**Background**

We sell mobile equipment from a catalogue to small integrators, training centres and plant nurseries. They ask for a bare electric chassis on rubber tracks, driven by radio, on which they can mount their own arm, pump or load deck. We expect to sell 120 a year.

**Goals**

- Carry 300 kg on top, with a flat area of at least 900 x 380 mm clear of raised features.
- Run from 48 V with 2 kW of traction power, the supply that our customers' attachments use.
- Reach at least 2 km/h with full load, and run for two hours on level ground.
- Climb a 15° loading ramp with full load, and stand on it with the power off.
- Turn on the spot with full load on dry concrete.
- Answer to the nine-channel 2.4 GHz hand transmitter that we already supply.
- Sell at about 9,000 euros, which leaves some 4,500 euros for making it.

**Constraints**

- It must drive through a doorway 900 mm clear under remote control.
- Length up to 1,400 mm, to suit our customers' lifts. Top no higher than 380 mm, so that attachments stay low.
- At least 70 mm of ground clearance between the tracks.
- Mass without load up to 230 kg, for a van's tail lift.
- It works outdoors in rain and mud and is washed with a hose.
- An emergency stop within reach of a bystander must cut the drive and hold the machine. Releasing it must not start anything.
- With a flat battery it must still be possible to free the machine and tow it.
- Owners do their own servicing with ordinary hand tools.

The designer's answer:

## What the load and the doorway ask

A driver on a remote needs about 50 mm on each side in a 900 mm doorway, so the base is 800 wide. I plan for 185 kg of own mass, so 485 kg or 4,760 N laden. Load cases:

- **Wheel:** on a stone, one wheel takes half the weight, 2,400 N, with 1,680 N sideways at a grip of 0.7.
- **Deck:** all 300 kg in one place, doubled by jolts.
- **Ramp:** 4,760 x sin 15° / 2 = 616 N a track. At the 91.7 mm pitch radius that is 56 N m, plus some 22 N m of running drag (an estimate).
- **Spin:** the track bears over 840 mm and the tracks stand 650 apart. 0.7 x 4,760 x 0.84 / 4 / 0.65 = 1,076 N, or 99 N m a side; at a grip of 1, 141 N m. Drag comes on top.

## Layout within 800 mm

Two 150 mm tracks and 15 mm gaps leave a hull 470 wide. The 1,400 mm length limit lets motors, electronics and battery lie in a row.

| Choice | Taken | Alternative | Why it loses |
|---|---|---|---|
| Motors | lengthwise, on right-angle reducers | in line with the sprockets | two motors with brakes take 365 of the 464 mm inside, leaving 50 mm for each 40:1 reducer |
| Wheels | fixed on rigid beams | sprung arms | pivots and springs at eight stations, for 2.6 km/h; the price rules them out |
| Hull | welded box of 3 mm sheet, plated locally | sides of 8 mm throughout | about 18 kg more |
| Cooling | driver's heat into the floor | fan and vents | openings let hose water in |

An eye under each end of the floor takes a rigid bar, by a fork up to 40 mm wide and a 12 mm pin; a rope wouldn't hold the freed machine on a slope. Laden on the ramp it pulls with 4,760 x sin 15° + 2 x 22 / 0.0917 = 1.7 kN, or 3.4 in a jolt. That would dish the end wall, so the eye is a 6 mm plate welded under the floor, whose sheet takes the pull lengthwise. The 4.5 mm between their middles bends the sheet with 15 N m, or 170 MPa over the eye's 60 mm; with 19 from the pull itself that is 189 of the sheet's 235. A label above each eye limits towing to 2.6 km/h, above which the motors may feed the driver too much voltage.

## Turning the sprocket without bending the reducer

Each 1,000 W motor gives 3.2 N m at 3,000 rpm. Through 40:1 at 90 % that is 115 N m for ten minutes and 230 peak, at 75 rpm. The reducer is rated at 130, with 260 peak.

At peak the track pulls 230 / 0.0917 = 2.5 kN; with 1 kN of preload the sprocket sees 3.5 kN. It sits 42 mm outside the outer of two 6206 bearings, whose centres are 46 apart. That bearing takes 3.5 x 88 / 46 = 6.7 kN, against a static rating of about 11. The bearings sit in a housing on the wall, so the pull doesn't pass through the reducer.

The gear motor rides on the shaft's inner end. A 115 mm torque arm in a rubber bush is its only tie to the hull and takes 230 / 0.115 = 2.0 kN, so nothing needs aligning. In reverse this force, 31 mm inside the inner bearing, adds 2.0 x 31 / 46 = 1.3 kN to the outer one's 6.7.

A 4 N m spring-applied brake on each motor holds 4 x 40 = 160 N m at the sprocket.

## Wheels, beams and the idler

Four road wheel pairs a side stand 200 apart, astride the track's guide horns. A wheel's two 6204 bearings are 24 apart, so the worse one takes 1,200 + 1,680 x 65 / 24 = 5.75 kN of its static 6.55. That grip is a guess: at the spin's 1 it is 7.7 kN, so the road wheels need bearings with a higher static rating. The carrier rollers lift the upper run by only 1 mm and bear little more than its weight, so nylon and one bearing each are enough.

The idlers stand ahead of the hull and take its knocks. They are ductile iron; the road wheels are grey iron. A screw moves the idler's slider from 30 mm back, to fit the track, to 10 mm forward, to take up stretch. Two bolts then clamp the slider to its guide.

Each track frame bolts to the hull by three flanges, with a cross member behind each pair.

## The deck is the lid

The lid is 4 mm plate on two 45 x 8 ribs. With 300 kg on one rib, through a base 200 mm wide, the stress is 268 N m / 2,700 mm³ = 99 MPa, or 198 in a jolt, under the 235 of S235. Twelve M8 screws hold the lid, and longer ones hold the attachment too. A 1.6 mm washer at each screw sets the squeeze of the foam seal.

## Power, stop and cables

A 48 V, 30 Ah pack feeds a dual driver through an 80 A fuse and a contactor. A stop button at each end, the two wired in series, breaks the contactor's coil and the brake supply by separate contacts. On the front wall itself a button would lie 106 mm behind the track noses, and a hand would have to reach in between moving tracks. A sealed tube brings it to 10 mm behind them, where a wall still doesn't strike it. The transmitter must then arm the drive again. Cables stay inside the hull, those to the rear panel in clips on the rear cross member, and none goes to the lid.

## Materials and processes at 120 a year

This volume pays for casting patterns but not for press tools, so hull and track frames are mostly flat blanks and sawn lengths.

| Pieces | Material | Process and what it asks |
|---|---|---|
| Hull floor, sides, stop plate | S235, 3 mm | laser; only the floor is folded |
| Ribs, drive doublers | S235, 8 mm | laser; the doublers' threads tapped afterwards |
| Rails, cross members, roller posts, stop tube | S235 | sawn bar and tube |
| Lid; towing eyes; frame flanges and doublers | S355, 4, 6 and 12 mm | laser; flat |
| Beams, idler guides, stubs | S355 tube | sawn; guides slotted by milling |
| Welded axles, bearing housings | S355 | turned |
| Shafts, hubs, idler axles, tension screws; sliders | C45 | turned; milled |
| Road wheels; idlers | cast iron; ductile iron | sand cast with 2° draft, then turned |
| Carrier rollers | PA6 | turned |
| Sprockets | wear steel 450 HB | laser, bored to size |
| Electronics plate | aluminium 5052-H32 | laser |
| Lid gasket | foam | laser |

Tracks, motors, reducers, brakes, bearings, battery, driver and panel fittings are bought.

## Assembly and service

1. Weld and coat the hull and both track frames.
2. Fit the inner wheels, hang each frame on its pins and screw it on from inside the hull.
3. Fit the bearing housings from outside, then slide the gear motors onto the shafts.
4. With the idler back, push track and sprocket on together from the side. Add the outer wheels and tension the track.
5. Fit the electrics and battery, test on blocks, and close the lid.

Outer wheels and shaft seals change from outside. A 22 mm tube spanner reaches the front stop button's nut from inside the hull.

## Check against the brief

| Target | Result | Verdict |
|---|---|---|
| 300 kg | the ribs hold the load doubled by jolts, through a base 200 mm wide; the lid under a small base is open, and the idler bearings (below) and, at a grip of 1, the road wheels' are too small | lid to be tested; idler and road wheel bearings missed |
| Flat area 900 x 380 | about 1,016 x 426 inside the screw heads | met |
| 48 V, 2 kW | two 1,000 W motors; no outlet for attachments | met for ten minutes at a time; the buyer must say whether that is enough and an outlet is wanted |
| 2 km/h | 75 x 0.576 m a minute = 2.6 km/h | met |
| Two hours | 1,440 Wh / about 530 W = 2.7 h, estimated | to be tested |
| 15° ramp | about 78 of 115 N m; brakes hold 160 against 56 | met |
| Spin on concrete | about 120 to 165 N m with drag, under the 230 peak but over the rated 115 | met for short turns |
| Transmitter | nine-channel receiver; the aerial sits low | range to be tested; the transmitter's protocol, which the receiver must share, to be asked of the buyer |
| 900 mm doorway | 800 wide | met |
| Length, height | about 1,240 with the idlers fully forward; 339 over the screws | met |
| Clearance 70 | 74 under the towing eyes, 80 elsewhere | met |
| Mass 230 kg | specified at 185; a piece-by-piece estimate is nearer 206, which adds 4 % to the wheel, ramp and spin loads | met; to be weighed |
| Rain, mud and hose | sealed lid and IP65 fittings; wheel bearings with only their own seals | to be tested |
| Emergency stop | two contacts in each button cut the drive and set the brakes; one button is on the rear wall, the other 10 mm behind the track noses, both 228 mm up; arming firmware still to be written | reach met; front contacts to be changed (below), the rest to be tested |
| Towing | an eye at each end for a rigid bar; latching brake releases, but under the lid and its load | towing point met; freeing missed with a load on the lid |
| Hand-tool service | wheels, tracks and electrics unscrew; wheel and drive bearings and the torque arms' bushes need a press, so wheels, drive shafts and arms must be sold as spares with these fitted | met, except for these bearings and bushes |
| Price | served by rigid beams, flat blanks and sawn tube | not costed; to be worked out against the 4,500 euros |

The model that follows still lacks the brake cables with their lockout, the front stop button's new contacts, and the idler bearings and axles, asked for below, the stronger road wheel bearings and the two towing labels, and can't be released for manufacture without them.

Weak spots, which I accept except where I name a change:

- The idler has no recoil spring. A laden knock may reach 23 kN (an estimate). On one wheel that is 11.5 kN a bearing, which may dent the races; the slider's clamp and the frame are to be tested. With some 28 kN a bolt and a friction of 0.15 on two faces, the clamp holds only 2 x 2 x 28 x 0.15 = 17 kN, so the tension screw and its lug must be worked out for the rest.
- The road wheel's bearing sum gives 7.4 kN on an idler, above 6.55. A hard laden skid on one idler may dent its races. The idlers need bearings with a static rating well above the knock's 11.5 kN, which is only an estimate. That means larger hubs, and a thicker axle with slider and guide to suit, since the knock would bend the present one.
- Changing an inner road wheel means taking off the track frame.
- A post that comes between the tracks strikes the front stop button first. That stops the machine, but may knock the contacts off the button, which then no longer stops anything. This stays open: the button needs contacts that open when they come off. It must also be tried after every such knock.
- Releasing the brakes means lifting the lid with whatever is bolted to it. Sealed pull cables must bring both releases out to the rear wall, with levers that spring back and the latch in the outside handle, since a cable can't push the present latching levers back. A brake held free must keep the drive from arming, or the emergency stop wouldn't hold the machine. The cables' pull, stroke and way to the wall are still to be worked out.
- The closed hull warms by some 20 K on level ground (an estimate), and more under a load that covers the lid. How hot battery and driver then get must be worked out before release.

design.py (build123d, millimetres) builds the pieces and their assembly, and ends with product, the parts list, where each made piece names the folder of its shop programs. Its other words: bodies: what moves as one, the first standing still; joins: how the copies of a body hold; joints: a tree, each at 0 in the pose drawn; stops: copies that meet at the end of a range; couples: gears, screws, belts and cables; rolls: how it runs on the floor; cables: drawn only; order: each copy with the way it comes from, and how far; show: about six seconds of the product at work; along: threaded on before the wire is fixed; carries: the load of its use; yearly: how many are made in a year; spec: the ratings, loads, sizes and flows of such a product; drives: what moves each axis; tools: tool points with their payload. Part 1 of 3:

FILE: design.py
"""Electric rubber-tracked robot chassis for a load of 300 kg. x runs forward from the rear wall, y to the left, z up."""
import math

from build123d import *


SIDES = (1, -1)  # left, right
UP = (Align.CENTER, Align.CENTER, Align.MIN)
DOWN = (Align.CENTER, Align.CENTER, Align.MAX)

# Hull
HULL_L, HULL_W = 1060, 470
HULL_BOTTOM, HULL_TOP = 80, 324
SHEET, BEND_R = 3, 3  # wall thickness
PLATE = 8  # ribs, rails and drive doublers
HULL_H = HULL_TOP - HULL_BOTTOM
INNER_L, INNER_W = HULL_L - 2 * SHEET, HULL_W - 2 * SHEET
FLOOR_Z = HULL_BOTTOM + SHEET
RAIL_W = 25  # flat bar under the lid's edge
RAIL_Y = (INNER_W - RAIL_W) / 2
END_RAIL_L = INNER_W - 2 * RAIL_W
RIB_X, RIB_H, RIB_PLAY = (400, 680), 45, 0.3
WASHERS = {6: (6.4, 12, 1.6), 8: (8.4, 16, 1.6), 10: (10.5, 20, 2)}  # ISO 7089
LID_T, GASKET_T = 4, 2.3
_, SPACER_D, LID_GAP = WASHERS[8]  # a washer under the lid at each screw stops the foam at 30 % squeeze
LID_Z = HULL_TOP + LID_GAP
LID_SEAL, LID_SEAL_WEB, LID_SEAL_LIP = (8.7, 14, 1), 10.6, 0.15  # bonded seal M8 under each screw's head
LID_EDGE = 15  # screws from the lid's edge
LID_STATIONS = [(HULL_L - 2 * LID_EDGE) * k / 4 for k in range(-2, 3)]
LID_SCREWS = [(x, s * (HULL_W / 2 - LID_EDGE)) for s in SIDES for x in LID_STATIONS] + [(LID_STATIONS[0], 0), (LID_STATIONS[-1], 0)]
LID_HOLE, LID_THREAD, RAIL_HOLE_Y = 9, 8, HULL_W / 2 - LID_EDGE - RAIL_Y
EYE, EYE_REACH, EYE_HOLE, EYE_HOLE_X = (100, 60, 6), 40, 14, 32  # towing eye: it ends short of the track, and its hole is 22 from the wall

# Rear panel
PANEL_Z = 228
STOP_Y, STOP_BARREL, STOP_HOLE = 90, 19, 19.3  # panel hole for a 19 mm metal button, M19 x 1
METER_Y, METER_WINDOW = 19, (46, 23)
SOCKET_Y, SOCKET_HOLE, SOCKET_PITCH, SOCKET_SCREW_HOLE = -54, 24, 42, 4.5
PANEL_GAP, RUBBER_T, FOAM_T = 0.8, 1, 1.2  # each fitting squeezes its own gasket to this gap

# Front wall: aerial and breather, low beside the left track
AERIAL_Y, BREATHER_Y, BULKHEAD_Z = 165, 210, 135
BULKHEAD_D, BULKHEAD_PITCH, BULKHEAD_HOLE, BULKHEAD_SEAL, BULKHEAD_NUT = 12, 1.5, 12.3, 17, (15, 2.8)
AERIAL, AERIAL_STUD, COAX_D = (46, 16), 12, 2.8

# Front stop button: a tube brings it to just behind the line of the track noses
STOP_X, STOP_TUBE, STOP_PASS = 1156, 60, 48  # the face it sits on, the tube's width, and the wall's opening, which its contacts pass

# Track, 150 x 72 x 36
TRACK_Y, TRACK_W = 325, 150
PITCH, LINKS = 72, 36
CARCASS, TREAD_H = 12, 14
CORD = 6  # steel cords from the inner face
TRACK_HOLE = (46, 20)
CORE_R, HORN_H = 12.4, 22  # drive bar and guide horns of a link
TREAD_TOP = [(-5, -69), (6, -69), (7, -52), (14, -36), (26, -35), (26, -25), (15, -24), (15, -16), (5, -16), (4, -30), (-4, -50)]
TREAD_FOOT = [(-34, -74.5), (34, -74.5), (35, -58), (36, -47), (37, -44), (37, -17), (34, -15), (33, -12), (-30, -12), (-31, -28), (-33, -48)]
RUN_Z = TREAD_H + CARCASS  # the face that the wheels roll on

# Sprocket
DRIVE_X, DRIVE_Z = 70, 135
TEETH, SPROCKET_ROOT, SPROCKET_TIP, SPROCKET_T = 8, 150, 200, 15
GAP_R, FLANK_ANGLE, TOOTH_ROUND = 12.4, 35, 5
WRAP_R = TEETH * PITCH / (2 * math.pi) - CORD

# Wheels
ROAD_D, IDLER_D, ROLLER_D = 130, 178, 88
WHEEL_W, ROLLER_W = 38, 28
WHEEL_Y, ROLLER_Y = 47, 54  # middle of a wheel from the middle of its track
ROAD_X = [232 + 200 * k for k in range(4)]
ROAD_Z, IDLER_Z = RUN_Z + ROAD_D / 2, RUN_Z + IDLER_D / 2
ROLLER_X, ROLLER_Z = (ROAD_X[1] + ROAD_X[2]) / 2, 170
RIM_T, WEB_T, WHEEL_EDGE, CAST_FILLET, CAST_DRAFT = 6, 6, 1.5, 3, 2
HUB_D, HUB_LIP = 60, 40
SPOKES, SPOKE_W, SPOKE_DEPTH, IDLER_RIM_T = 6, 9, (21, 30), 5  # spokes deepen from hub to rim
WHEEL_BEARING = (20, 47, 14)  # 6204-2RS: two in each road wheel and idler, one in a carrier roller
WHEEL_SEAT_D, ROLLER_SEAT_D = 46.98, 46.91  # the middle of N7 in iron, tighter in nylon
ROLLER_GROOVE, ROLLER_CLIP_T = (49.5, 1.85), 1.75  # DIN 472 47 x 1.75
DISTANCE_L = WHEEL_W - 2 * WHEEL_BEARING[2]  # between a wheel's two bearings
DISTANCE_BORE, DISTANCE_D, DISTANCE_COLLAR = 20.2, 26, (39, 4)
AXLE_HOLE, WELDED_AXLE_D, IDLER_AXLE_D = 27, 26.8, 26.95  # inside its chamfer, an axle's shoulder is a full abutment for the 6204
AXLE_SEAT_D, AXLE_SHORT = 19.99, 0.5  # g6 under standing inner rings; the axle ends short, so that the washer clamps them
AXLE_THREAD, AXLE_TAP_DRILL, AXLE_THREAD_L, AXLE_DRILL_L = 10, 8.5, 22, 28
AXLE_WASHER_T, LOW_HEAD = 2.5, (16, 6, 7)  # DIN 7984 M10: head, its height and key
SET_THREAD, SET_GROOVE = 8, (AXLE_HOLE - 2, 8.4)  # the set screw bears in it

# Track frame
BEAM, BEAM_WALL, BEAM_R = 50, 4, 8  # EN 10219 tube
BEAM_REAR, GUIDE_REAR, GUIDE_NOSE = 205, 880, 32  # the nose is ahead of the idler axle
BEAM_TOP = IDLER_Z + BEAM / 2
TUBE, TUBE_WALL, TUBE_R = 40, 3, 4.5  # cross members, stubs and posts
POST_H, DRAIN_D = 46, 12
DRAIN_X = [(a + b) / 2 for a, b in zip(ROAD_X, ROAD_X[1:])]  # the welded axles dam the beam, so each bay has a drain
CROSS_X = (332, 732, 930)
CROSS_TOP = FLOOR_Z + TUBE
FLANGE_W, FLANGE_H, FLANGE_T = 92, 86, 12  # each track frame bolts to the hull by three flanges
FLANGE_BOLTS = [(-32, 46), (32, 46)]  # from the middle of the flange's lower edge, clear of stub and brake
FLANGE_WAIST_R = ROAD_D / 2 + 3  # the inner road wheels slide past the flange onto their axles
CROSS_L, CROSS_HOLE_Y, CROSS_HOLE, CROSS_BEVEL_D = INNER_W - 2 * FLANGE_T, 80, 16.25, 20
FLANGE_DOWEL, DOWEL_HOLE, FRAME_HOLE = (0, 70), 9, 11  # the frame hangs on its pins while the screws go in
DOWEL_D, DOWEL_L, DOWEL_DEEP = 8, 16, 7.5
FLANGE_THREAD, FLANGE_VENT, VENT_D = 10, (0, IDLER_Z - FLOOR_Z), 8
STUB_L = TRACK_Y - BEAM / 2 - HULL_W / 2 - FLANGE_T

# Tensioner
TRAVEL = (-30, 10)  # back to fit the track, forward to take up its stretch
SLOT_W, TOP_SLOT_W, TOP_SLOT_R, TOP_SLOT_END = AXLE_HOLE + 1.5, 25.5, 6, -92
LUG_X, LUG_R, LUG_T, LUG_HOLE, LUG_RIM = 935, 10, 15, 15, 13  # its top passes under the track's horns
SLIDER, SLIDER_X, SLIDER_EDGE, SLIDER_LEAD_IN = 40, (-120, 28), 5, 1  # clears the raw bore at its smallest, with its corners and seam
SLIDER_Z = (BEAM_WALL - BEAM / 2, BEAM_WALL - BEAM / 2 + SLIDER)  # it lies on the guide's floor
CLAMP_X, CLAMP_SLOT_W = (-105, -55), 11  # two bolts clamp it there, so that the idler's load passes by the tension screw
CLAMP_THREAD, CLAMP_PITCH, CLAMP_TAP_DRILL, CLAMP_THREAD_L, CLAMP_DRILL_L = 10, 1.5, 8.5, 24, 30
FIN_X, FIN_W, FIN_TOP = (-55, -25), 24, 60
TENSION_Z, TENSION_D, TENSION_PITCH = 47, 12, 1.75  # above the idler axle, with room for a spanner's jaw over the guide
TENSION_AF, TENSION_HEX_L, TENSION_SHANK_L, TENSION_THREAD_L = 19, 12, 8, 80
TENSION_PILOT_D, TENSION_PILOT_L = 14, LUG_T + 0.5  # it floats in the lug; washer and nut tighten on its shoulder
TENSION_STUD_D, TENSION_STUD_PITCH, TENSION_STUD_END, TENSION_RELIEF = 10, 1.5, 32, (7.7, 3)  # DIN 76 thread relief

# Drive shaft and its housing, along the shaft from the hull's outer face
DRIVE_BEARING, DRIVE_BEARING_Z = (30, 62, 16), (-6, 40)  # 6206-2RS C3
DRIVE_SEAT_D = 62.02  # H7: the outer rings stand still under the load, and slide in
DRIVE_GROOVE, DRIVE_CLIP_T, DRIVE_PLAY = (65, 2.15), 2, 0.2  # DIN 472 62 x 2
SEAL, SEAL_Z = (30, 47, 7), 67  # DIN 3760 AS, fitted and changed from outside
HOUSING_Z, HOUSING_D, HOUSING_LAND = (-14, 68), 74, 43
HOUSING_FLANGE_D, HOUSING_FLANGE_T, HOUSING_PCD, HOUSING_HOLE = 106, 12, 90, 9
SPIGOT_D, SPIGOT_HOLE, HOUSING_THREAD = 72.5, 73, 8
HOUSING_BOLTS = [(HOUSING_PCD / 2 * math.cos(math.radians(a)), HOUSING_PCD / 2 * math.sin(math.radians(a))) for a in (45, 135, 225, 315)]
DOUBLER = (112, 2 * (DRIVE_Z - FLOOR_Z), 10)  # length, height and corner radius
SPROCKET_Z = TRACK_Y - HULL_W / 2
HUB_BORE, HUB_L, HUB_FLANGE_D, HUB_FLANGE_T, HUB_PILOT_D, HUB_THREAD = 25, 54, 92, 12, 47.95, 8
SPROCKET_BORE, SPROCKET_CHAMFER, SPROCKET_PCD, SPROCKET_BOLTS, SPROCKET_HOLE = 48, 0.8, 72, 6, 9
RETAINER_D, RETAINER_T, RETAINER_HOLE = 38, 10, 11
HUB_Z = SPROCKET_Z - SPROCKET_T / 2 - HUB_FLANGE_T
JOURNAL_D, COLLAR_D, SHAFT_END_D = 30.01, 36, 24.98  # k5 under the bearings, h7 in hub and reducer
HOLLOW_L, SHAFT_STEP_Z = 94, -32  # the reducer's hollow shaft, and the shoulder that it is drawn against
SHAFT_Z, SHAFT_CENTRE_D = (SHAFT_STEP_Z - HOLLOW_L + 1, HUB_Z + HUB_L - 1), 12
KEY_W, KEY_H, KEY_SUNK, KEY_RISE = 8, 7, 4, 3.3  # DIN 6885 A 8 x 7
HUB_KEY, REDUCER_KEY = (HUB_Z + 26.5, 50), (SHAFT_STEP_Z - HOLLOW_L / 2, 70)  # middle and length

# Reducer, motor and brake. They ride on the drive shaft, and only an arm in a rubber bush ties them to the hull
REDUCER_W, REDUCER_BACK, REDUCER_NOSE, REDUCER_TOP, REDUCER_RISE, REDUCER_FACE, REDUCER_PCD = 92, 48, 80, 72, 45, 120, 75
REDUCER_Y = HULL_W / 2 + SHAFT_STEP_Z - HOLLOW_L / 2
REDUCER_BOLTS = [(x * REDUCER_PCD / 8**0.5, y * REDUCER_PCD / 8**0.5) for x in SIDES for y in SIDES]
COUNTER_AT, HYPOID_RATIO, HELICAL_RATIO = (39, 33), 10, 4
TORQUE_RATED, TORQUE_PEAK, SPROCKET_RPM = 115, 230, 75  # 3.2 N m at 3000 rpm through 40:1, 90 % efficiency
ARM_L, ARM_EYE_R, ARM_CLEAR_D, ARM_HOLE = 115, 25, 44, 9
BUSH, BUSH_SLEEVE = (28, 20), (10.2, 16)  # diameter and length; bore and diameter of its inner steel sleeve
BUSH_SHELL = (25, BUSH[0] + 0.06, 16)  # bore, diameter and length of its outer steel sleeve, which is tight in the arm's H7 eye
ARM_Y = REDUCER_Y + REDUCER_W / 2
BUSH_Y = ARM_Y + (PLATE - BUSH[1]) / 2
ANCHOR_D, ANCHOR_HOLE, ANCHOR_THREAD, ANCHOR_L = 24, 24.4, 10, INNER_W / 2 - BUSH_Y - BUSH[1]
MOTOR_D, MOTOR_L, MOTOR_FLANGE_T, MOTOR_PCD, MOTOR_SPIGOT, MOTOR_SHAFT = 100, 140, 10, 115, 80, 19
MOTOR_X, MOTOR_Z = DRIVE_X + REDUCER_FACE, DRIVE_Z + REDUCER_RISE
MOTOR_GLANDS, GLAND_RISE, GLAND_END = (-24, -8, 8, 24), 61, 84  # Hall lead and three phases
BRAKE_D, BRAKE_L, BRAKE_PCD, BRAKE_BORE, BRAKE_ANGLES = 87, 42.3, 72, 14, (90, 210, 330)
BRAKE_FLANGE, BRAKE_DISC, BRAKE_PLATE, BRAKE_GAP, BRAKE_HUB, BRAKE_LEAD_Z = 6, 6, 5, 0.2, 24, 24.7
BRAKE_X, LEVER_Z, LEVER_L = MOTOR_X + MOTOR_L, 35, 107

# Battery and its holder
BATTERY, BATTERY_X = (150, 340, 165), (CROSS_X[1] + CROSS_X[2]) / 2
BATTERY_POSTS, CHARGE_PORT = ((-45, 135), (-45, -135)), (-45, -20)  # plus, minus
TRAY_T, TRAY_R, TRAY_L, TRAY_W, TRAY_H, TRAY_HOLE = 2, 2, 234, 349, 25, 6.6
BATTERY_Z = CROSS_TOP + TRAY_T
STRAP_W, STRAP_SPAN, STRAP_PITCH = 30, 157, CROSS_X[2] - CROSS_X[1]
PAD, PAD_SQUEEZE = (140, STRAP_W, 6), 2
STRAP_H = BATTERY[2] + PAD[2] - PAD_SQUEEZE + TRAY_T
BOSS_D, BOSS_H, BOSS_THREAD, BOSS_TAP_DRILL, BOSS_THREAD_L, BOSS_DRILL_L = 16, 25, 6, 5, 12, 17

# Electronics plate and what it carries, from its middle
DECK, DECK_X, DECK_HOLE, STANDOFF_HOLE, STANDOFF_SINK = (260, 400, 6), sum(RIB_X) / 2, 8, 3.4, 6.8
DECK_STUDS = [(x, y) for x in (-115, 115) for y in (-185, 185)]
DECK_Z = FLOOR_Z + DECK[2]  # it lies on the floor in thermal paste
DRIVER_AT, DRIVER, DRIVER_HOLES = (-55, 0), (130, 190, 50), [(x, y) for x in (-50, 50) for y in (-88, 88)]
DRIVER_MOTOR_PINS, DRIVER_SUPPLY_PINS = (12, 30, 45, 60), {"plus": 55, "minus": -55, "return": -30, "signal": 0}
DRIVER_PIN_X, DRIVER_PIN_Z = 58, 24
CONTACTOR_AT, CONTACTOR_HOLES, CONTACTOR_POSTS = (-30, 150), [(-35, 0), (35, 0)], (-14, 14)
FUSE_AT, FUSE_HOLES, FUSE_POSTS = (70, 135), [(-42, 0), (42, 0)], (-24, 24)
BRANCH_AT, BRANCH_HOLES, BRANCH_POSTS = ((46, 75), (-98, 138)), [(0, -26), (0, 26)], (12, -12)  # fuses of the board's and the precharge lead
RECEIVER_AT, RECEIVER, RECEIVER_HOLES = (-20, -150), (45, 28, 16), [(-28, 0), (28, 0)]
UNIT_FOOT, UNIT_THREAD = 5, 4
UNIT_HOLES = [(DRIVER_AT, DRIVER_HOLES), (CONTACTOR_AT, CONTACTOR_HOLES), (FUSE_AT, FUSE_HOLES), (RECEIVER_AT, RECEIVER_HOLES), *[(at, BRANCH_HOLES) for at in BRANCH_AT]]
UNIT_SCREWS = [(at[0] + x, at[1] + y) for at, holes in UNIT_HOLES for x, y in holes]
BOARD_AT, BOARD, BOARD_HOLE, STANDOFF_H = (78, -50), (84, 130, 1.6), 3.2, 10
BOARD_HOLES = [(x, y) for x in (-37, 37) for y in (-60, 0, 60)]
STANDOFFS = [(BOARD_AT[0] + x, BOARD_AT[1] + y) for x, y in BOARD_HOLES]
PLUGS = {"supply": (20, 57), "contactor": (-16, 57), "stop": (-35, 40), "meter": (-35, 20), "driver": (-35, -17),
         "left brake": (-35, -41), "right brake": (-20, -57), "receiver": (18, -57), "front stop": (35, -30)}  # JST headers, of another size for each kind of lead
CLIP_REACH, CLIP_RISE, CLIP_LEGS = 14.5, 7.8, 2.2


# ---------------------------------------------------------------- the track's path

def loop_wheels(idler_x):
    """The wheels that bend the track, in its order: x, z and the radius of its inner face."""
    return [(DRIVE_X, DRIVE_Z, WRAP_R), (ROLLER_X, ROLLER_Z, ROLLER_D / 2), (idler_x, IDLER_Z, IDLER_D / 2), (ROAD_X[0], ROAD_Z, ROAD_D / 2)]


def loop_spans(idler_x):
    """For each wheel: the angles at which the track arrives and leaves, and the straight that follows."""
    wheels = loop_wheels(idler_x)
    leave, straight = [], []
    for (x0, z0, r0), (x1, z1, r1) in zip(wheels, wheels[1:] + wheels[:1]):
        apart = math.hypot(x1 - x0, z1 - z0)
        leave.append(math.atan2(z1 - z0, x1 - x0) + math.acos((r0 - r1) / apart))
        straight.append(math.sqrt(apart**2 - (r0 - r1) ** 2))
    return [(*wheel, leave[k] + (leave[k - 1] - leave[k]) % math.tau, leave[k], straight[k]) for k, wheel in enumerate(wheels)]


def taut_idler():
    """Where the idler stands when the cords are taut."""
    x = HULL_L
    for _ in range(5):
        x += (LINKS * PITCH - sum((r + CORD) * (a - b) + run for _, _, r, a, b, run in loop_spans(x))) / 2
    return round(x, 1)


IDLER_X = taut_idler()
GUIDE_L = round(IDLER_X + GUIDE_NOSE) - GUIDE_REAR


def link_place(links):
    """A place on the track's inner face, so many links on from the back of the sprocket; z points outward."""
    spans = loop_spans(IDLER_X)
    way = (links * PITCH + (WRAP_R + CORD) * ((spans[0][3] - math.pi) % math.tau)) % (LINKS * PITCH)
    for x, z, r, arrive, leave, run in spans:
        arc = (r + CORD) * (arrive - leave)
        if way <= arc + run:
            break
        way -= arc + run
    angle = arrive - min(way, arc) / (r + CORD)
    out, along = Vector(math.cos(angle), 0, math.sin(angle)), Vector(math.sin(angle), 0, -math.cos(angle))
    return Plane(origin=Vector(x, 0, z) + out * r + along * max(way - arc, 0), x_dir=along, z_dir=out).location


def loop_face(grow):
    spans = loop_spans(IDLER_X)
    with BuildSketch(Plane.XZ) as face:
        with BuildLine():
            arcs = [ThreePointArc(*[(x + (r + grow) * math.cos(t), z + (r + grow) * math.sin(t)) for t in (a, (a + b) / 2, b)]) for x, z, r, a, b, _ in spans]
            for before, after in zip(arcs, arcs[1:] + arcs[:1]):
                Line(before @ 1, after @ 0)
        make_face()
    return face.sketch


def tread_bar():
    with BuildPart() as bar:
        for height, outline in ((CARCASS - 9, TREAD_FOOT), (CARCASS + TREAD_H, TREAD_TOP)):
            with BuildSketch(Plane.XY.offset(height)):
                Polygon(*outline, align=None)
        loft(ruled=True)
    return bar.part


def link_core():
    """The rubber-clad steel core of one link: a drive bar between two guide horns."""
    with BuildPart() as core:
        for side in SIDES:
            for height, size in ((2, (30, 14)), (-HORN_H, (12, 8))):
                with BuildSketch(Plane.XY.offset(height)):
                    with Locations((0, side * 18)):
                        Rectangle(*size)
            loft(ruled=True)
        with Locations((0, 0, SPROCKET_ROOT / 2 + GAP_R - WRAP_R)):
            Cylinder(CORE_R, 32, rotation=(90, 0, 0))
    return core.part


def make_track():
    bar, core = tread_bar(), link_core()
    with BuildPart() as track:
        extrude(loop_face(CARCASS), amount=TRACK_W / 2, both=True)
        extrude(loop_face(0), amount=TRACK_W, both=True, mode=Mode.SUBTRACT)
        with Locations(*[link_place(k + 0.5) for k in range(LINKS)]):
            Box(*TRACK_HOLE, 3 * CARCASS, mode=Mode.SUBTRACT)
        with Locations(*[link_place(k) for k in range(LINKS)]):
            add(core)
        with Locations(*[link_place(k) * Rot(0, 0, turn) for k in range(LINKS) for turn in (0, 180)]):
            add(bar)
        with Locations((HULL_L / 2, 0, -0.01)):
            Box(2 * HULL_L, 2 * TRACK_W, TREAD_H, align=DOWN, mode=Mode.SUBTRACT)  # the floor presses the bars flat
    return track.part


# ---------------------------------------------------------------- sketches that several pieces share

def half_section(points, rounded=(), radius=0):
    """The section of a round piece as (radius, z) corners; those named by their number are filleted."""
    with BuildSketch(Plane.XZ) as section:
        Polygon(*points, align=None)
        if rounded:
            fillet([v for v in section.vertices() if any(math.dist((v.X, v.Y), points[k]) < 0.001 for k in rounded)], radius)
    return section.sketch


def tube_section(size, wall, radius, plane=Plane.XY):
    with BuildSketch(plane) as section:
        RectangleRounded(size, size, radius)
        RectangleRounded(size - 2 * wall, size - 2 * wall, radius - wall, mode=Mode.SUBTRACT)
    return section.sketch


def channel_section(width, height, wall, radius, plane):
    """Sheet folded up at both ends, its underside on the plane's x axis."""
    with BuildSketch(plane) as section:
        RectangleRounded(width, 3 * height, radius + wall, align=(Align.CENTER, Align.MIN))
        with Locations((0, wall)):
            RectangleRounded(width - 2 * wall, 3 * height, radius, align=(Align.CENTER, Align.MIN), mode=Mode.SUBTRACT)
        Rectangle(2 * width, 2 * height, mode=Mode.INTERSECT)
    return section.sketch


def tapped_end(z, way, thread=AXLE_THREAD, drill=AXLE_TAP_DRILL, thread_l=AXLE_THREAD_L, drill_l=AXLE_DRILL_L):
    """A blind tapped hole in the end face at z, which looks along way."""
    point = drill / 2 / math.tan(math.radians(70))
    hole = [(0, 0), (thread / 2, 0), (thread / 2, thread_l), (drill / 2, thread_l), (drill / 2, drill_l), (0, drill_l + point)]
    return half_section([(r, z - way * depth) for r, depth in hole])


# ---------------------------------------------------------------- hull

def make_hull_floor():
    """Floor and both end walls, folded from one sheet. The origin is under the middle of the floor."""
    rear = Plane(origin=(-HULL_L / 2, 0, PANEL_Z - HULL_BOTTOM), x_dir=(0, 1, 0), z_dir=(1, 0, 0))
    with BuildPart() as floor:
        extrude(channel_section(HULL_L, HULL_H, SHEET, BEND_R, Plane.XZ), amount=INNER_W / 2, both=True)
        with BuildSketch(rear):
            with Locations((STOP_Y, 0)):
                Circle(STOP_HOLE / 2)
            with Locations((METER_Y, 0)):
                Rectangle(*METER_WINDOW)
            with Locations((SOCKET_Y, 0)):
                Circle(SOCKET_HOLE / 2)
                with GridLocations(SOCKET_PITCH, 0, 2, 1):
                    Circle(SOCKET_SCREW_HOLE / 2)
        extrude(amount=SHEET, mode=Mode.SUBTRACT)
        with BuildSketch(Plane.YZ.offset(HULL_L / 2)):
            with Locations(*[(y, BULKHEAD_Z - HULL_BOTTOM) for y in (AERIAL_Y, BREATHER_Y)]):
                Circle(BULKHEAD_HOLE / 2)
            with Locations((0, PANEL_Z - HULL_BOTTOM)):  # into the front stop button's tube
                Circle(STOP_PASS / 2)
        extrude(amount=-SHEET, mode=Mode.SUBTRACT)
    return floor.part


def make_stop_tube():
    """Welded to the front wall around its opening, so that the front stop button's cable stays inside the hull."""
    with BuildPart() as tube:
        extrude(tube_section(STOP_TUBE, TUBE_WALL, TUBE_R), amount=STOP_X - SHEET - HULL_L)
    return tube.part


def make_stop_plate():
    """Closes the stop tube and holds the button. It is smaller than the tube, which leaves a ledge for the weld."""
    with BuildPart() as plate:
        with BuildSketch():
            RectangleRounded(STOP_TUBE - TUBE_WALL, STOP_TUBE - TUBE_WALL, TUBE_R - TUBE_WALL / 2)
            Circle(STOP_HOLE / 2, mode=Mode.SUBTRACT)
        extrude(amount=SHEET)
    return plate.part


def make_towing_eye():
    """Welded under the end of the floor, which takes the pull in its own plane."""
    with BuildPart() as eye:
        with BuildSketch():
            RectangleRounded(EYE[0], EYE[1], 15)
            with Locations((EYE_HOLE_X, 0)):
                Circle(EYE_HOLE / 2, mode=Mode.SUBTRACT)
        extrude(amount=EYE[2])
    return eye.part


def make_hull_side():
    """The origin is the rear lower corner."""
    with BuildPart() as side:
        with BuildSketch() as flat:
            Rectangle(HULL_L, HULL_H, align=Align.MIN)
            fillet(flat.vertices().group_by(Axis.Y)[0], BEND_R + SHEET)
            with Locations((DRIVE_X, DRIVE_Z - HULL_BOTTOM)):
                Circle(SPIGOT_HOLE / 2, mode=Mode.SUBTRACT)
                with Locations(*HOUSING_BOLTS):
                    Circle(HOUSING_HOLE / 2, mode=Mode.SUBTRACT)
            with Locations(*[(x, SHEET) for x in CROSS_X]):
                with Locations(*FLANGE_BOLTS):
                    Circle(FRAME_HOLE / 2, mode=Mode.SUBTRACT)
                with Locations(FLANGE_DOWEL):
                    Circle(DOWEL_HOLE / 2, mode=Mode.SUBTRACT)
        extrude(amount=SHEET)
    return side.part


def make_drive_doubler():
    """Stiffens the wall and has the bearing housing's threads; its top takes the torque arm's anchor."""
    x, y, top = DOUBLER[0] / 2, DOUBLER[1] / 2, ARM_L + ARM_EYE_R
    with BuildPart() as doubler:
        with BuildSketch() as flat:
            Polygon((-x, -y), (x, -y), (x, y), (ARM_EYE_R, top), (-ARM_EYE_R, top), (-x, y), align=None)
            fillet(flat.vertices(), DOUBLER[2])
            for places, d in (([(0, 0)], SPIGOT_HOLE), (HOUSING_BOLTS, HOUSING_THREAD), ([(0, ARM_L)], ANCHOR_HOLE)):
                with Locations(*places):
                    Circle(d / 2, mode=Mode.SUBTRACT)
        extrude(amount=PLATE)
    return doubler.part


def make_arm_anchor():
    """Welded into the drive doubler; the sleeve of the torque arm's bush is screwed to it."""
    with BuildPart() as anchor:
        Cylinder(ANCHOR_D / 2, ANCHOR_L, align=UP)
        Hole(ANCHOR_THREAD / 2)
    return anchor.part


def make_frame_doubler():
    """End plate of a cross member."""
    with BuildPart() as doubler:
        with BuildSketch():
            RectangleRounded(FLANGE_W, FLANGE_H, 6, align=(Align.CENTER, Align.MIN))
            with Locations(*FLANGE_BOLTS):
                Circle(FRAME_HOLE / 2, mode=Mode.SUBTRACT)
            with Locations(FLANGE_DOWEL):
                Circle(DOWEL_HOLE / 2, mode=Mode.SUBTRACT)
        extrude(amount=FLANGE_T)
    return doubler.part


def make_cross_member():
    """Two threaded bosses are welded into its top and dressed flush, for battery straps or cable clips; a vent lies between them."""
    with BuildPart() as member:
        extrude(tube_section(TUBE, TUBE_WALL, TUBE_R, Plane.XZ), amount=CROSS_L / 2, both=True)
        with Locations(*[(0, s * CROSS_HOLE_Y, TUBE / 2) for s in SIDES]):
            CounterSinkHole(CROSS_HOLE / 2, CROSS_BEVEL_D / 2, 2 * TUBE_WALL, counter_sink_angle=90)
        with Locations((0, 0, TUBE / 2)):
            Hole(VENT_D / 2, 2 * TUBE_WALL)
    return member.part


def make_long_rail():
    """Carries the lid and its M8 threads."""
    with BuildPart() as rail:
        Box(INNER_L, RAIL_W, PLATE, align=DOWN)
        with Locations(*[(x, RAIL_HOLE_Y) for x in LID_STATIONS]):
            Hole(LID_THREAD / 2)
    return rail.part


def make_end_rail():
    with BuildPart() as rail:
        Box(END_RAIL_L, RAIL_W, PLATE, align=DOWN)
        with Locations((0, RAIL_HOLE_Y)):
            Hole(LID_THREAD / 2)
    return rail.part


def make_deck_rib():
    """Stands on edge and bears the lid, notched for rails and gasket."""
    with BuildPart() as rib:
        with BuildSketch():
            Rectangle(INNER_W, RIB_H, align=(Align.CENTER, Align.MAX))
            with Locations(*[(s * RAIL_Y, 0) for s in SIDES]):
                Rectangle(RAIL_W + 2 * RIB_PLAY, 2 * (PLATE + LID_GAP), mode=Mode.SUBTRACT)
        extrude(amount=PLATE)
    return rib.part


def make_deck_boss():
    """An M6 thread two diameters deep, welded into a cross member."""
    with BuildPart() as boss:
        Cylinder(BOSS_D / 2, BOSS_H, align=UP)
        chamfer(boss.edges().group_by(Axis.Z)[-1], 0.5)
        revolve(tapped_end(BOSS_H, 1, BOSS_THREAD, BOSS_TAP_DRILL, BOSS_THREAD_L, BOSS_DRILL_L), Axis.Z, mode=Mode.SUBTRACT)
    return boss.part


def make_lid():
    with BuildPart() as lid:
        with BuildSketch():
            RectangleRounded(HULL_L, HULL_W, 2)
            with Locations(*LID_SCREWS):
                Circle(LID_HOLE / 2, mode=Mode.SUBTRACT)
        extrude(amount=LID_T)
    return lid.part


def make_lid_gasket():
    """Self-adhesive closed-cell EPDM foam on the rails; its holes keep the spacers in place."""
    with BuildPart() as gasket:
        with BuildSketch():
            RectangleRounded(HULL_L, HULL_W, 2)
            RectangleRounded(INNER_L - 2 * RAIL_W, END_RAIL_L, 2, mode=Mode.SUBTRACT)
            with Locations(*LID_SCREWS):
                Circle(SPACER_D / 2, mode=Mode.SUBTRACT)
        extrude(amount=GASKET_T)
    return gasket.part


# ---------------------------------------------------------------- track frame and tensioner

SLOT_X = (IDLER_X + TRAVEL[0] - IDLER_AXLE_D / 2, IDLER_X + TRAVEL[1] + IDLER_AXLE_D / 2)  # its ends stop the idler axle
CLAMP_SLOT_X = (IDLER_X + CLAMP_X[0] + TRAVEL[0] - CLAMP_SLOT_W / 2 - 1, IDLER_X + CLAMP_X[1] + TRAVEL[1] + CLAMP_SLOT_W / 2 + 1)


def make_wheel_beam():
    """The origin is on the tube's axis, level with the hull's rear wall."""
    with BuildPart() as beam:
        extrude(tube_section(BEAM, BEAM_WALL, BEAM_R, Plane.YZ.offset(BEAM_REAR)), amount=GUIDE_REAR - BEAM_REAR)
        with Locations(*[(x, 0, ROAD_Z - IDLER_Z) for x in ROAD_X]):  # saddles for the road axles
            Cylinder(AXLE_HOLE / 2, 2 * BEAM, rotation=(90, 0, 0), mode=Mode.SUBTRACT)
        with Locations((ROLLER_X, 0, 0)):  # drains the post
            Cylinder(DRAIN_D / 2, BEAM, align=UP, mode=Mode.SUBTRACT)
        with Locations(*[(x, 0, 0) for x in DRAIN_X]):
            Cylinder(DRAIN_D / 2, BEAM, align=DOWN, mode=Mode.SUBTRACT)
    return beam.part


def make_idler_guide():
    """The beam's nose, with the same origin. It is milled apart and butt welded on."""
    with BuildPart() as guide:
        extrude(tube_section(BEAM, BEAM_WALL, BEAM_R, Plane.YZ.offset(GUIDE_REAR)), amount=GUIDE_L)
        with BuildSketch(Plane.XZ):
            with Locations((sum(SLOT_X) / 2, 0)):
                SlotOverall(SLOT_X[1] - SLOT_X[0], SLOT_W)
        extrude(amount=BEAM, both=True, mode=Mode.SUBTRACT)
        with BuildSketch():
            with Locations((IDLER_X + TOP_SLOT_END, 0)):  # the slider's fin runs here
                RectangleRounded(GUIDE_L, TOP_SLOT_W, TOP_SLOT_R, align=(Align.MIN, Align.CENTER))
        extrude(amount=BEAM, mode=Mode.SUBTRACT)
        with BuildSketch():
            with Locations((sum(CLAMP_SLOT_X) / 2, 0)):  # for the clamp bolts; water and mud leave by it
                SlotOverall(CLAMP_SLOT_X[1] - CLAMP_SLOT_X[0], CLAMP_SLOT_W)
        extrude(amount=-BEAM, mode=Mode.SUBTRACT)
    return guide.part


def make_frame_stub():
    with BuildPart() as stub:
        extrude(tube_section(TUBE, TUBE_WALL, TUBE_R), amount=STUB_L)
    return stub.part


def make_frame_flange():
    """Two M10 threads, a vent for the stub, and on the hull's side, z = 0, a blind hole for the pin."""
    with BuildPart() as flange:
        with BuildSketch() as flat:
            Rectangle(FLANGE_W, FLANGE_H, align=(Align.CENTER, Align.MIN))
            with Locations(*[(x - CROSS_X[0], ROAD_Z - FLOOR_Z) for x in ROAD_X[:2]]):
                Circle(FLANGE_WAIST_R, mode=Mode.SUBTRACT)
            fillet(flat.vertices(), 6)
            for places, d in ((FLANGE_BOLTS, FLANGE_THREAD), ([FLANGE_VENT], VENT_D)):
                with Locations(*places):
                    Circle(d / 2, mode=Mode.SUBTRACT)
        extrude(amount=FLANGE_T)
        with Locations(FLANGE_DOWEL):
            Cylinder(DOWEL_D / 2, DOWEL_DEEP, align=UP, mode=Mode.SUBTRACT)
        with Locations((*FLANGE_DOWEL, DOWEL_DEEP)):
            Cone(DOWEL_D / 2, 0, 0.3 * DOWEL_D, align=UP, mode=Mode.SUBTRACT)
    return flange.part


def make_roller_post():
    with BuildPart() as post:
        extrude(tube_section(TUBE, TUBE_WALL, TUBE_R), amount=POST_H)
        with Locations((0, 0, ROLLER_Z - BEAM_TOP)):
            Cylinder(AXLE_HOLE / 2, 2 * TUBE, rotation=(90, 0, 0), mode=Mode.SUBTRACT)
    return post.part


def make_tension_lug():
    rise = TENSION_Z - BEAM / 2
    with BuildPart() as lug:
        with BuildSketch() as flat:
            Rectangle(BEAM, rise + LUG_RIM, align=(Align.CENTER, Align.MIN))
            fillet(flat.vertices().group_by(Axis.Y)[-1], LUG_R)
            with Locations((0, rise)):
                Circle(LUG_HOLE / 2, mode=Mode.SUBTRACT)
        extrude(amount=LUG_T)
    return lug.part


def axle_outline(middle_d, wheel_y, rings):
    """One half of an axle, from its end face to its middle: a lead-in, the seat for inner rings of that overall width, and its shoulder."""
    shoulder, end, seat = wheel_y - rings / 2, wheel_y + rings / 2 - AXLE_SHORT, AXLE_SEAT_D / 2
    return [(seat - 0.8, end), (seat, end - 0.8), (seat, shoulder), (middle_d / 2 - 0.5, shoulder), (middle_d / 2, shoulder - 0.5), (middle_d / 2, 0)]


def axle(middle_d, wheel_y, rings, groove=None):
    half = axle_outline(middle_d, wheel_y, rings)
    end = half[0][1]
    with BuildPart() as part:
        revolve(half_section([(0, end), *half[:-1], *[(r, -z) for r, z in half[-2::-1]], (0, -end)]), Axis.Z)
        for way in SIDES:
            revolve(tapped_end(way * end, way), Axis.Z, mode=Mode.SUBTRACT)
        if groove:
            with BuildSketch():
                Circle(middle_d)
                Circle(groove[0] / 2, mode=Mode.SUBTRACT)
            extrude(amount=groove[1] / 2, both=True, mode=Mode.SUBTRACT)
    return part.part


def make_road_axle():
    return axle(WELDED_AXLE_D, WHEEL_Y, WHEEL_W)


def make_roller_axle():
    return axle(WELDED_AXLE_D, ROLLER_Y, WHEEL_BEARING[2])


def make_idler_axle():
    return axle(IDLER_AXLE_D, WHEEL_Y, WHEEL_W, SET_GROOVE)


def make_slider():
    """Runs inside the idler guide and carries the idler axle at the origin; its fin is the tension screw's nut."""
    with BuildPart() as clamp_hole:
        revolve(tapped_end(SLIDER_Z[0], -1, CLAMP_THREAD, CLAMP_TAP_DRILL, CLAMP_THREAD_L, CLAMP_DRILL_L), Axis.Z)
    with BuildPart() as slider:
        with Locations((sum(SLIDER_X) / 2, 0, sum(SLIDER_Z) / 2)):
            Box(SLIDER_X[1] - SLIDER_X[0], SLIDER, SLIDER)
        chamfer(slider.edges().filter_by(Axis.X), SLIDER_EDGE)
        chamfer(slider.faces().sort_by(Axis.X)[0].edges().filter_by(Axis.Z), SLIDER_LEAD_IN)
        with Locations((sum(FIN_X) / 2, 0, 0)):
            Box(FIN_X[1] - FIN_X[0], FIN_W, FIN_TOP, align=UP)
        Cylinder(AXLE_HOLE / 2, 2 * SLIDER, rotation=(90, 0, 0), mode=Mode.SUBTRACT)
        with Locations(Plane.YZ.offset(FIN_X[1])):
            with Locations((0, TENSION_Z)):
                Hole(TENSION_D / 2, FIN_X[1] - FIN_X[0])
        with BuildSketch(Plane.YZ):
            Circle(SET_THREAD / 2)
        extrude(amount=SLIDER_X[1], mode=Mode.SUBTRACT)
        with Locations(*[(x, 0) for x in CLAMP_X]):
            add(clamp_hole.part, mode=Mode.SUBTRACT)
    return slider.part


TENSION_TIP = TENSION_HEX_L + TENSION_SHANK_L + TENSION_THREAD_L


def make_tension_screw():
    """Its hexagon bears on the lug at z = 0 and pushes the slider; the nut behind the lug lets it draw the slider back."""
    r, pilot, stud, neck = TENSION_D / 2, TENSION_PILOT_D / 2, TENSION_STUD_D / 2, TENSION_RELIEF[0] / 2
    shoulder, run_out = -TENSION_PILOT_L, -TENSION_PILOT_L - TENSION_RELIEF[1]
    with BuildPart() as screw:
        revolve(half_section([(0, -TENSION_STUD_END), (stud - 1, -TENSION_STUD_END), (stud, 1 - TENSION_STUD_END), (stud, run_out), (neck, run_out), (neck, shoulder),
                              (pilot, shoulder), (pilot, 0), (r, 0), (r, TENSION_TIP - 1.2), (r - 1.2, TENSION_TIP), (0, TENSION_TIP)]), Axis.Z)
        with BuildSketch():
            RegularPolygon(TENSION_AF / 2, 6, major_radius=False)
        extrude(amount=TENSION_HEX_L)
    return screw.part


# ---------------------------------------------------------------- wheels

def wheel_seat(way):
    """One of a wheel's two seats, from the hub's face inward: a lead-in, the seat and the shoulder between the bearings."""
    seat, face, shoulder = WHEEL_SEAT_D / 2, WHEEL_W / 2, DISTANCE_L / 2
    return [(seat + 0.5, way * face), (seat, way * (face - 0.5)), (seat, way * shoulder), (HUB_LIP / 2, way * shoulder)]


def roller_seat():
    """A carrier roller's bore from its outer face inward: the lip, the seat, the clip's groove and a lead-in."""
    seat, face, half = ROLLER_SEAT_D / 2, ROLLER_W / 2, WHEEL_BEARING[2] / 2
    groove, behind = ROLLER_GROOVE[0] / 2, -half - ROLLER_GROOVE[1]
    return [(HUB_LIP / 2, face), (HUB_LIP / 2, half), (seat, half), (seat, -half), (groove, -half), (groove, behind), (seat, behind), (seat, 0.5 - face), (seat + 0.5, -face)]


def wheel_section(diameter, web_at_hub, web_at_rim, rim, stock=0):
    """Rim, web and hub as they are cast, parted at z = 0. With stock, tread, faces and bore are rough."""
    slope, tread, face = math.tan(math.radians(CAST_DRAFT)), diameter / 2, WHEEL_W / 2
    inside, hub = tread - rim, HUB_D / 2

    def dish(way):
        return [(inside + slope * stock, way * (face + stock)), (inside - slope * (face - web_at_rim), way * web_at_rim),
                (hub + slope * (face - web_at_hub), way * web_at_hub), (hub - slope * stock, way * (face + stock))]

    if stock:
        edge = [(tread + stock, -face - stock), (tread + stock + slope * face, 0), (tread + stock, face + stock)]
        bore = [(HUB_LIP / 2 - stock, face + stock), (HUB_LIP / 2 - stock - slope * face, 0), (HUB_LIP / 2 - stock, -face - stock)]
    else:
        edge = [(tread - WHEEL_EDGE, -face), (tread, WHEEL_EDGE - face), (tread, face - WHEEL_EDGE), (tread - WHEEL_EDGE, face)]
        bore = [*wheel_seat(1), *wheel_seat(-1)[::-1]]
    return [*dish(1), *bore, *dish(-1)[::-1], *edge], (1, 2, len(bore) + 5, len(bore) + 6)


def make_road_wheel(stock=0):
    with BuildPart() as wheel:
        revolve(half_section(*wheel_section(ROAD_D, WEB_T / 2, WEB_T / 2, RIM_T, stock), CAST_FILLET), Axis.Z)
    return wheel.part


def idler_window(height):
    """The opening between two spokes; it widens from the parting by the draft."""
    grow = abs(height) * math.tan(math.radians(CAST_DRAFT))
    with BuildSketch(Plane.XY.offset(height)) as window:
        Circle(IDLER_D / 2 - 8.5 + grow)
        Circle(HUB_D / 2 + 3 - grow, mode=Mode.SUBTRACT)
        apex, reach = (SPOKE_W / 2 - grow) / math.sin(math.pi / SPOKES), IDLER_D * math.tan(math.pi / SPOKES)
        Polygon((apex, 0), (apex + IDLER_D, -reach), (apex + IDLER_D, reach), align=None, mode=Mode.INTERSECT)
        fillet(window.vertices().filter_by(lambda v: abs(v.Y) > 1), CAST_FILLET + grow)
    return window.sketch


def make_idler(stock=0):
    with BuildPart() as half_window:
        loft([idler_window(0), idler_window(WHEEL_W)], ruled=True)
    with BuildPart() as idler:
        revolve(half_section(*wheel_section(IDLER_D, SPOKE_DEPTH[0] / 2, SPOKE_DEPTH[1] / 2, IDLER_RIM_T, stock), 1.5), Axis.Z)
        with PolarLocations(0, SPOKES):
            with Locations(Rot(0, 0, 0), Rot(180, 0, 0)):
                add(half_window.part, mode=Mode.SUBTRACT)
    return idler.part


def make_carrier_roller():
    tread, face = ROLLER_D / 2, ROLLER_W / 2
    with BuildPart() as roller:
        revolve(half_section([*roller_seat(), (tread - WHEEL_EDGE, -face), (tread, WHEEL_EDGE - face), (tread, face - WHEEL_EDGE), (tread - WHEEL_EDGE, face)]), Axis.Z)
    return roller.part


def make_bearing_spacer():
    """Lies between a wheel's inner rings, so that the axle screw doesn't load the balls; its collar keeps it in line for the axle."""
    with BuildPart() as spacer:
        Cylinder(DISTANCE_D / 2, DISTANCE_L)
        Cylinder(DISTANCE_COLLAR[0] / 2, DISTANCE_COLLAR[1])
        Hole(DISTANCE_BORE / 2)
    return spacer.part


# ---------------------------------------------------------------- drive

HOUSING_SHOULDER = DRIVE_BEARING_Z[1] + DRIVE_BEARING[2]
HOUSING_GROOVE_Z = DRIVE_BEARING_Z[0] - DRIVE_PLAY - DRIVE_GROOVE[1]
HOUSING_NOSE = [(HOUSING_D / 2 - 2, HOUSING_Z[1]), (HOUSING_D / 2, HOUSING_Z[1] - 2), (HOUSING_D / 2, HOUSING_FLANGE_T),
                (HOUSING_FLANGE_D / 2 - 0.5, HOUSING_FLANGE_T), (HOUSING_FLANGE_D / 2, HOUSING_FLANGE_T - 0.5)]
HOUSING_SPIGOT = [(SPIGOT_D / 2 - 0.8, HOUSING_Z[0]), (SPIGOT_D / 2, HOUSING_Z[0] + 0.8), (SPIGOT_D / 2, 0), (HOUSING_FLANGE_D / 2 - 0.5, 0), (HOUSING_FLANGE_D / 2, 0.5)]
HOUSING_BORE = [(DRIVE_SEAT_D / 2 + 0.6, HOUSING_Z[0]), (DRIVE_SEAT_D / 2, HOUSING_Z[0] + 0.6), (DRIVE_SEAT_D / 2, HOUSING_SHOULDER), (HOUSING_LAND / 2, HOUSING_SHOULDER)]
HOUSING_SEAL_SEAT = [(SEAL[1] / 2 + 0.4, HOUSING_Z[1]), (SEAL[1] / 2, SEAL_Z), (SEAL[1] / 2, SEAL_Z - SEAL[2]), (HOUSING_LAND / 2, SEAL_Z - SEAL[2])]


def make_bearing_housing():
    """Holds the drive shaft's two bearings and its seal; its spigot centres it in the wall."""
    with BuildPart() as housing:
        revolve(half_section([*HOUSING_BORE, *HOUSING_SEAL_SEAT[::-1], *HOUSING_NOSE, *HOUSING_SPIGOT[::-1]]), Axis.Z)
        with Locations((0, 0, HOUSING_GROOVE_Z)):
            Cylinder(DRIVE_GROOVE[0] / 2, DRIVE_GROOVE[1], align=UP, mode=Mode.SUBTRACT)
        with Locations(*HOUSING_BOLTS):
            Hole(HOUSING_HOLE / 2)
    return housing.part


COLLAR_Z = (DRIVE_BEARING_Z[0] + DRIVE_BEARING[2], DRIVE_BEARING_Z[1])


def shaft_half(end, step, collar, grind=0):
    """From one end of the drive shaft to the collar: keyed end, a 20 degree lead-in for seal and bearing, journal."""
    way, small, journal = math.copysign(1, end), SHAFT_END_D / 2, JOURNAL_D / 2 + grind
    return [(small - 0.8, end), (small, end - way * 0.8), (small, step), (JOURNAL_D / 2 - 1, step), (journal, step - way * 2.7 * (1 + grind)), (journal, collar),
            (COLLAR_D / 2 - 0.5, collar), (COLLAR_D / 2, collar - way * 0.5)]


def make_drive_shaft():
    """Keyed into the reducer at one end and into the sprocket hub at the other."""
    outer, inner = shaft_half(SHAFT_Z[1], HUB_Z, COLLAR_Z[1]), shaft_half(SHAFT_Z[0], SHAFT_STEP_Z, COLLAR_Z[0])
    with BuildPart() as shaft:
        revolve(half_section([(0, SHAFT_Z[1]), *outer, *inner[::-1], (0, SHAFT_Z[0])]), Axis.Z)
        for end, way in zip(SHAFT_Z, (-1, 1)):
            revolve(tapped_end(end, way), Axis.Z, mode=Mode.SUBTRACT)
        centre = [(0, SHAFT_Z[0]), (SHAFT_CENTRE_D / 2, SHAFT_Z[0]), (0, SHAFT_Z[0] + SHAFT_CENTRE_D / 2 * math.sqrt(3))]  # 60 degrees, for the tailstock
        revolve(half_section(centre), Axis.Z, mode=Mode.SUBTRACT)
        with BuildSketch(Plane.YZ.offset(HUB_BORE / 2 - KEY_SUNK)):
            for middle, length in (HUB_KEY, REDUCER_KEY):
                with Locations((0, middle)):
                    SlotOverall(length, KEY_W, rotation=90)
        extrude(amount=KEY_H, mode=Mode.SUBTRACT)
    return shaft.part


HUB_NOSE = [(HUB_PILOT_D / 2 - 1, HUB_L), (HUB_PILOT_D / 2, HUB_L - 1), (HUB_PILOT_D / 2, HUB_FLANGE_T), (HUB_FLANGE_D / 2 - 0.5, HUB_FLANGE_T), (HUB_FLANGE_D / 2, HUB_FLANGE_T - 0.5)]


def make_sprocket_hub():
    """Centres the sprocket on its pilot and drives it by six screws."""
    bore = HUB_BORE / 2
    with BuildPart() as hub:
        revolve(half_section([(bore + 0.3, 0), (bore, 0.3), (bore, HUB_L - 0.5), (bore + 0.5, HUB_L), *HUB_NOSE, (HUB_FLANGE_D / 2, 0.5), (HUB_FLANGE_D / 2 - 0.5, 0)]), Axis.Z)
        Box(bore + KEY_RISE, KEY_W, HUB_L, align=(Align.MIN, Align.CENTER, Align.MIN), mode=Mode.SUBTRACT)
        with PolarLocations(SPROCKET_PCD / 2, SPROCKET_BOLTS):
            Hole(HUB_THREAD / 2)
    return hub.part


def make_hub_retainer():
    """Draws the sprocket hub or the reducer's hollow shaft against the drive shaft's shoulder."""
    with BuildPart() as retainer:
        Cylinder(RETAINER_D / 2, RETAINER_T, align=UP)
        Hole(RETAINER_HOLE / 2)
    return retainer.part


def make_torque_arm():
    """Screwed to the reducer's side. It takes only the torque to the hull, so that the reducer lines itself up on the shaft."""
    lean = math.asin((REDUCER_BACK - ARM_EYE_R) / ARM_L)
    foot, eye = (Vector(0, y) + Vector(math.cos(lean), math.sin(lean)) * r for y, r in ((0, REDUCER_BACK), (ARM_L, ARM_EYE_R)))
    with BuildPart() as arm:
        with BuildSketch():
            with BuildLine():
                Line(foot, eye)
                ThreePointArc(eye, (0, ARM_L + ARM_EYE_R), (-eye.X, eye.Y))
                Line((-eye.X, eye.Y), (-foot.X, foot.Y))
                ThreePointArc((-foot.X, foot.Y), (0, -REDUCER_BACK), foot)
            make_face()
            for places, d in (([(0, 0)], ARM_CLEAR_D), (REDUCER_BOLTS, ARM_HOLE), ([(0, ARM_L)], BUSH[0])):
                with Locations(*places):
                    Circle(d / 2, mode=Mode.SUBTRACT)
        extrude(amount=PLATE)
    return arm.part


def make_sprocket():
    """Each gap cradles one core of the track."""
    seat, flank = SPROCKET_ROOT / 2 + GAP_R, math.radians(FLANK_ANGLE)
    touch = Vector(seat - GAP_R * math.sin(flank), GAP_R * math.cos(flank))
    mouth = touch + Vector(math.cos(flank), math.sin(flank)) * 30
    with BuildSketch() as gap:
        with BuildLine():
            ThreePointArc(touch, (SPROCKET_ROOT / 2, 0), (touch.X, -touch.Y))
            Polyline(touch, mouth, (mouth.X, -mouth.Y), (touch.X, -touch.Y))
        make_face()
    with BuildPart() as sprocket:
        with BuildSketch() as flat:
            Circle(SPROCKET_TIP / 2)
            with PolarLocations(0, TEETH):
                add(gap.sketch, mode=Mode.SUBTRACT)
            fillet(flat.vertices().filter_by(lambda v: math.hypot(v.X, v.Y) > SPROCKET_TIP / 2 - 0.01), TOOTH_ROUND)
            Circle(SPROCKET_BORE / 2, mode=Mode.SUBTRACT)
            with PolarLocations(SPROCKET_PCD / 2, SPROCKET_BOLTS):
                Circle(SPROCKET_HOLE / 2, mode=Mode.SUBTRACT)
        extrude(amount=SPROCKET_T)
        chamfer(sprocket.faces().sort_by(Axis.Z)[0].inner_wires().sort_by(SortBy.LENGTH)[-1].edges(), SPROCKET_CHAMFER)
    return sprocket.part


# ---------------------------------------------------------------- battery holder and electronics plate

def make_battery_tray():
    """Lies on two cross members; its flanges keep the battery from sliding sideways."""
    with BuildPart() as tray:
        extrude(channel_section(TRAY_W, TRAY_H, TRAY_T, TRAY_R, Plane.YZ), amount=TRAY_L / 2, both=True)
        with GridLocations(STRAP_PITCH, 2 * CROSS_HOLE_Y, 2, 2):
            Hole(TRAY_HOLE / 2)
    return tray.part

def make_battery_strap():
    """A hat section over the battery, its feet on z = 0."""
    foot, wall, top = TRAY_L / 2, STRAP_SPAN / 2 - TRAY_T / 2, STRAP_H - TRAY_T / 2
    with BuildPart() as strap:
        with BuildSketch(Plane.XZ):
            with BuildLine():
                middle = FilletPolyline((-foot, TRAY_T / 2), (-wall, TRAY_T / 2), (-wall, top), (wall, top), (wall, TRAY_T / 2), (foot, TRAY_T / 2), radius=TRAY_R + TRAY_T / 2)
            trace(middle, line_width=TRAY_T)
        extrude(amount=STRAP_W / 2, both=True)
        with GridLocations(STRAP_PITCH, 0, 2, 1):
            Hole(TRAY_HOLE / 2)
    return strap.part


def make_strap_pad():
    with BuildPart() as pad:
        with BuildSketch():
            RectangleRounded(PAD[0], PAD[1], 2)
        extrude(amount=PAD[2])
    return pad.part


def make_electronics_plate():
    """Carries the electrics and passes the driver's heat to the hull's floor."""
    with BuildPart() as plate:
        with BuildSketch():
            RectangleRounded(DECK[0], DECK[1], 6)
            for places, d in ((DECK_STUDS, DECK_HOLE), (UNIT_SCREWS, UNIT_THREAD)):
                with Locations(*places):
                    Circle(d / 2, mode=Mode.SUBTRACT)
        extrude(amount=DECK[2])
        with Locations(Rot(180, 0, 0)):
            with Locations(*[(x, -y) for x, y in STANDOFFS]):
                CounterSinkHole(STANDOFF_HOLE / 2, STANDOFF_SINK / 2, counter_sink_angle=90)
    return plate.part


def make_control_board():
    """Stop circuit, arming, precharge, contactor and brake switches and the 24 V and 5 V supplies."""
    with BuildPart() as board:
        with BuildSketch():
            Rectangle(BOARD[0], BOARD[1])
            with Locations(*BOARD_HOLES):
                Circle(BOARD_HOLE / 2, mode=Mode.SUBTRACT)
        extrude(amount=BOARD[2])
    return board.part


# ---------------------------------------------------------------- bought: reducer, motor, brake

REDUCER_INPUT = Plane(origin=(0, 0, REDUCER_RISE), x_dir=(0, 1, 0), z_dir=(1, 0, 0))
MOTOR_BOLTS = [(x * MOTOR_PCD / 8**0.5, y * MOTOR_PCD / 8**0.5) for x in SIDES for y in SIDES]
BRAKE_BOLTS = [(BRAKE_PCD / 2 * math.cos(math.radians(a)), BRAKE_PCD / 2 * math.sin(math.radians(a))) for a in BRAKE_ANGLES]


def along_y(d, start, end, at=(0, 0), mode=Mode.ADD):
    """A round that lies along y through x, z."""
    with Locations((at[0], (start + end) / 2, at[1])):
        Cylinder(d / 2, end - start, rotation=(90, 0, 0), mode=mode)


# diameter, start and end along y; gears are drawn at their pitch circles
OUTPUT_ROUNDS = [(36, -HOLLOW_L / 2, HOLLOW_L / 2), (81.6, -30, -8)]  # hollow shaft, helical wheel
COUNTER_ROUNDS = [(15, -38, 38), (20.4, -31, -7), (65, 8, 20)]  # shaft, helical pinion, crown wheel


def make_reducer_case():
    """The hollow output lies along y through the origin, the input along x above it, the countershaft between them."""
    length, height = REDUCER_BACK + REDUCER_NOSE, REDUCER_BACK + REDUCER_TOP
    middle = (length / 2 - REDUCER_BACK, height / 2 - REDUCER_BACK)
    with BuildPart() as case:
        with BuildSketch(Plane.XZ):
            with Locations(middle):
                RectangleRounded(length, height, 20)
        extrude(amount=REDUCER_W / 2, both=True)
        for y in (-34, -22, -10, 10, 22, 34):  # cooling grooves
            with BuildSketch(Plane.XZ.offset(y)):
                with Locations(middle):
                    Rectangle(2 * length, 2 * height)
                    RectangleRounded(length - 6, height - 6, 17, mode=Mode.SUBTRACT)
            extrude(amount=3, both=True, mode=Mode.SUBTRACT)
        with BuildSketch(REDUCER_INPUT.offset(REDUCER_NOSE - 20)):
            Circle(26)
        extrude(amount=REDUCER_FACE - REDUCER_NOSE + 20)
        with BuildSketch(REDUCER_INPUT.offset(REDUCER_FACE)):
            RectangleRounded(MOTOR_D, MOTOR_D, 9)
            with Locations(*MOTOR_BOLTS):
                Circle(6 / 2, mode=Mode.SUBTRACT)
        extrude(amount=-12)
        for d, start, end in ((MOTOR_SPIGOT, REDUCER_FACE - 4, REDUCER_FACE), (26, 74, REDUCER_FACE), (32.4, 74, REDUCER_FACE - 5.8), (17, 55, 74)):
            with BuildSketch(REDUCER_INPUT.offset(start)):
                Circle(d / 2)
            extrude(amount=end - start, mode=Mode.SUBTRACT)
        for rounds, at in ((OUTPUT_ROUNDS, (0, 0)), (COUNTER_ROUNDS, COUNTER_AT)):
            for k, (d, start, end) in enumerate(rounds):
                along_y(d + (2 if k else 0.2), start - 0.2, end + 0.2, at, Mode.SUBTRACT)
        for face in (Plane.XZ, Plane.ZX):
            with Locations(face.offset(REDUCER_W / 2)):
                with Locations(*REDUCER_BOLTS):
                    Hole(8 / 2, 14)
    return case.part


def make_reducer_output():
    with BuildPart() as output:
        for size in OUTPUT_ROUNDS:
            along_y(*size)
        along_y(HUB_BORE, -HOLLOW_L, HOLLOW_L, mode=Mode.SUBTRACT)
        chamfer(output.edges().filter_by(GeomType.CIRCLE).group_by(SortBy.RADIUS)[0], 0.3)
        Box(HUB_BORE / 2 + KEY_RISE, HOLLOW_L, KEY_W, align=(Align.MIN, Align.CENTER, Align.CENTER), mode=Mode.SUBTRACT)
    return output.part


def make_reducer_countershaft():
    with BuildPart() as countershaft:
        for size in COUNTER_ROUNDS:
            along_y(*size, COUNTER_AT)
    return countershaft.part
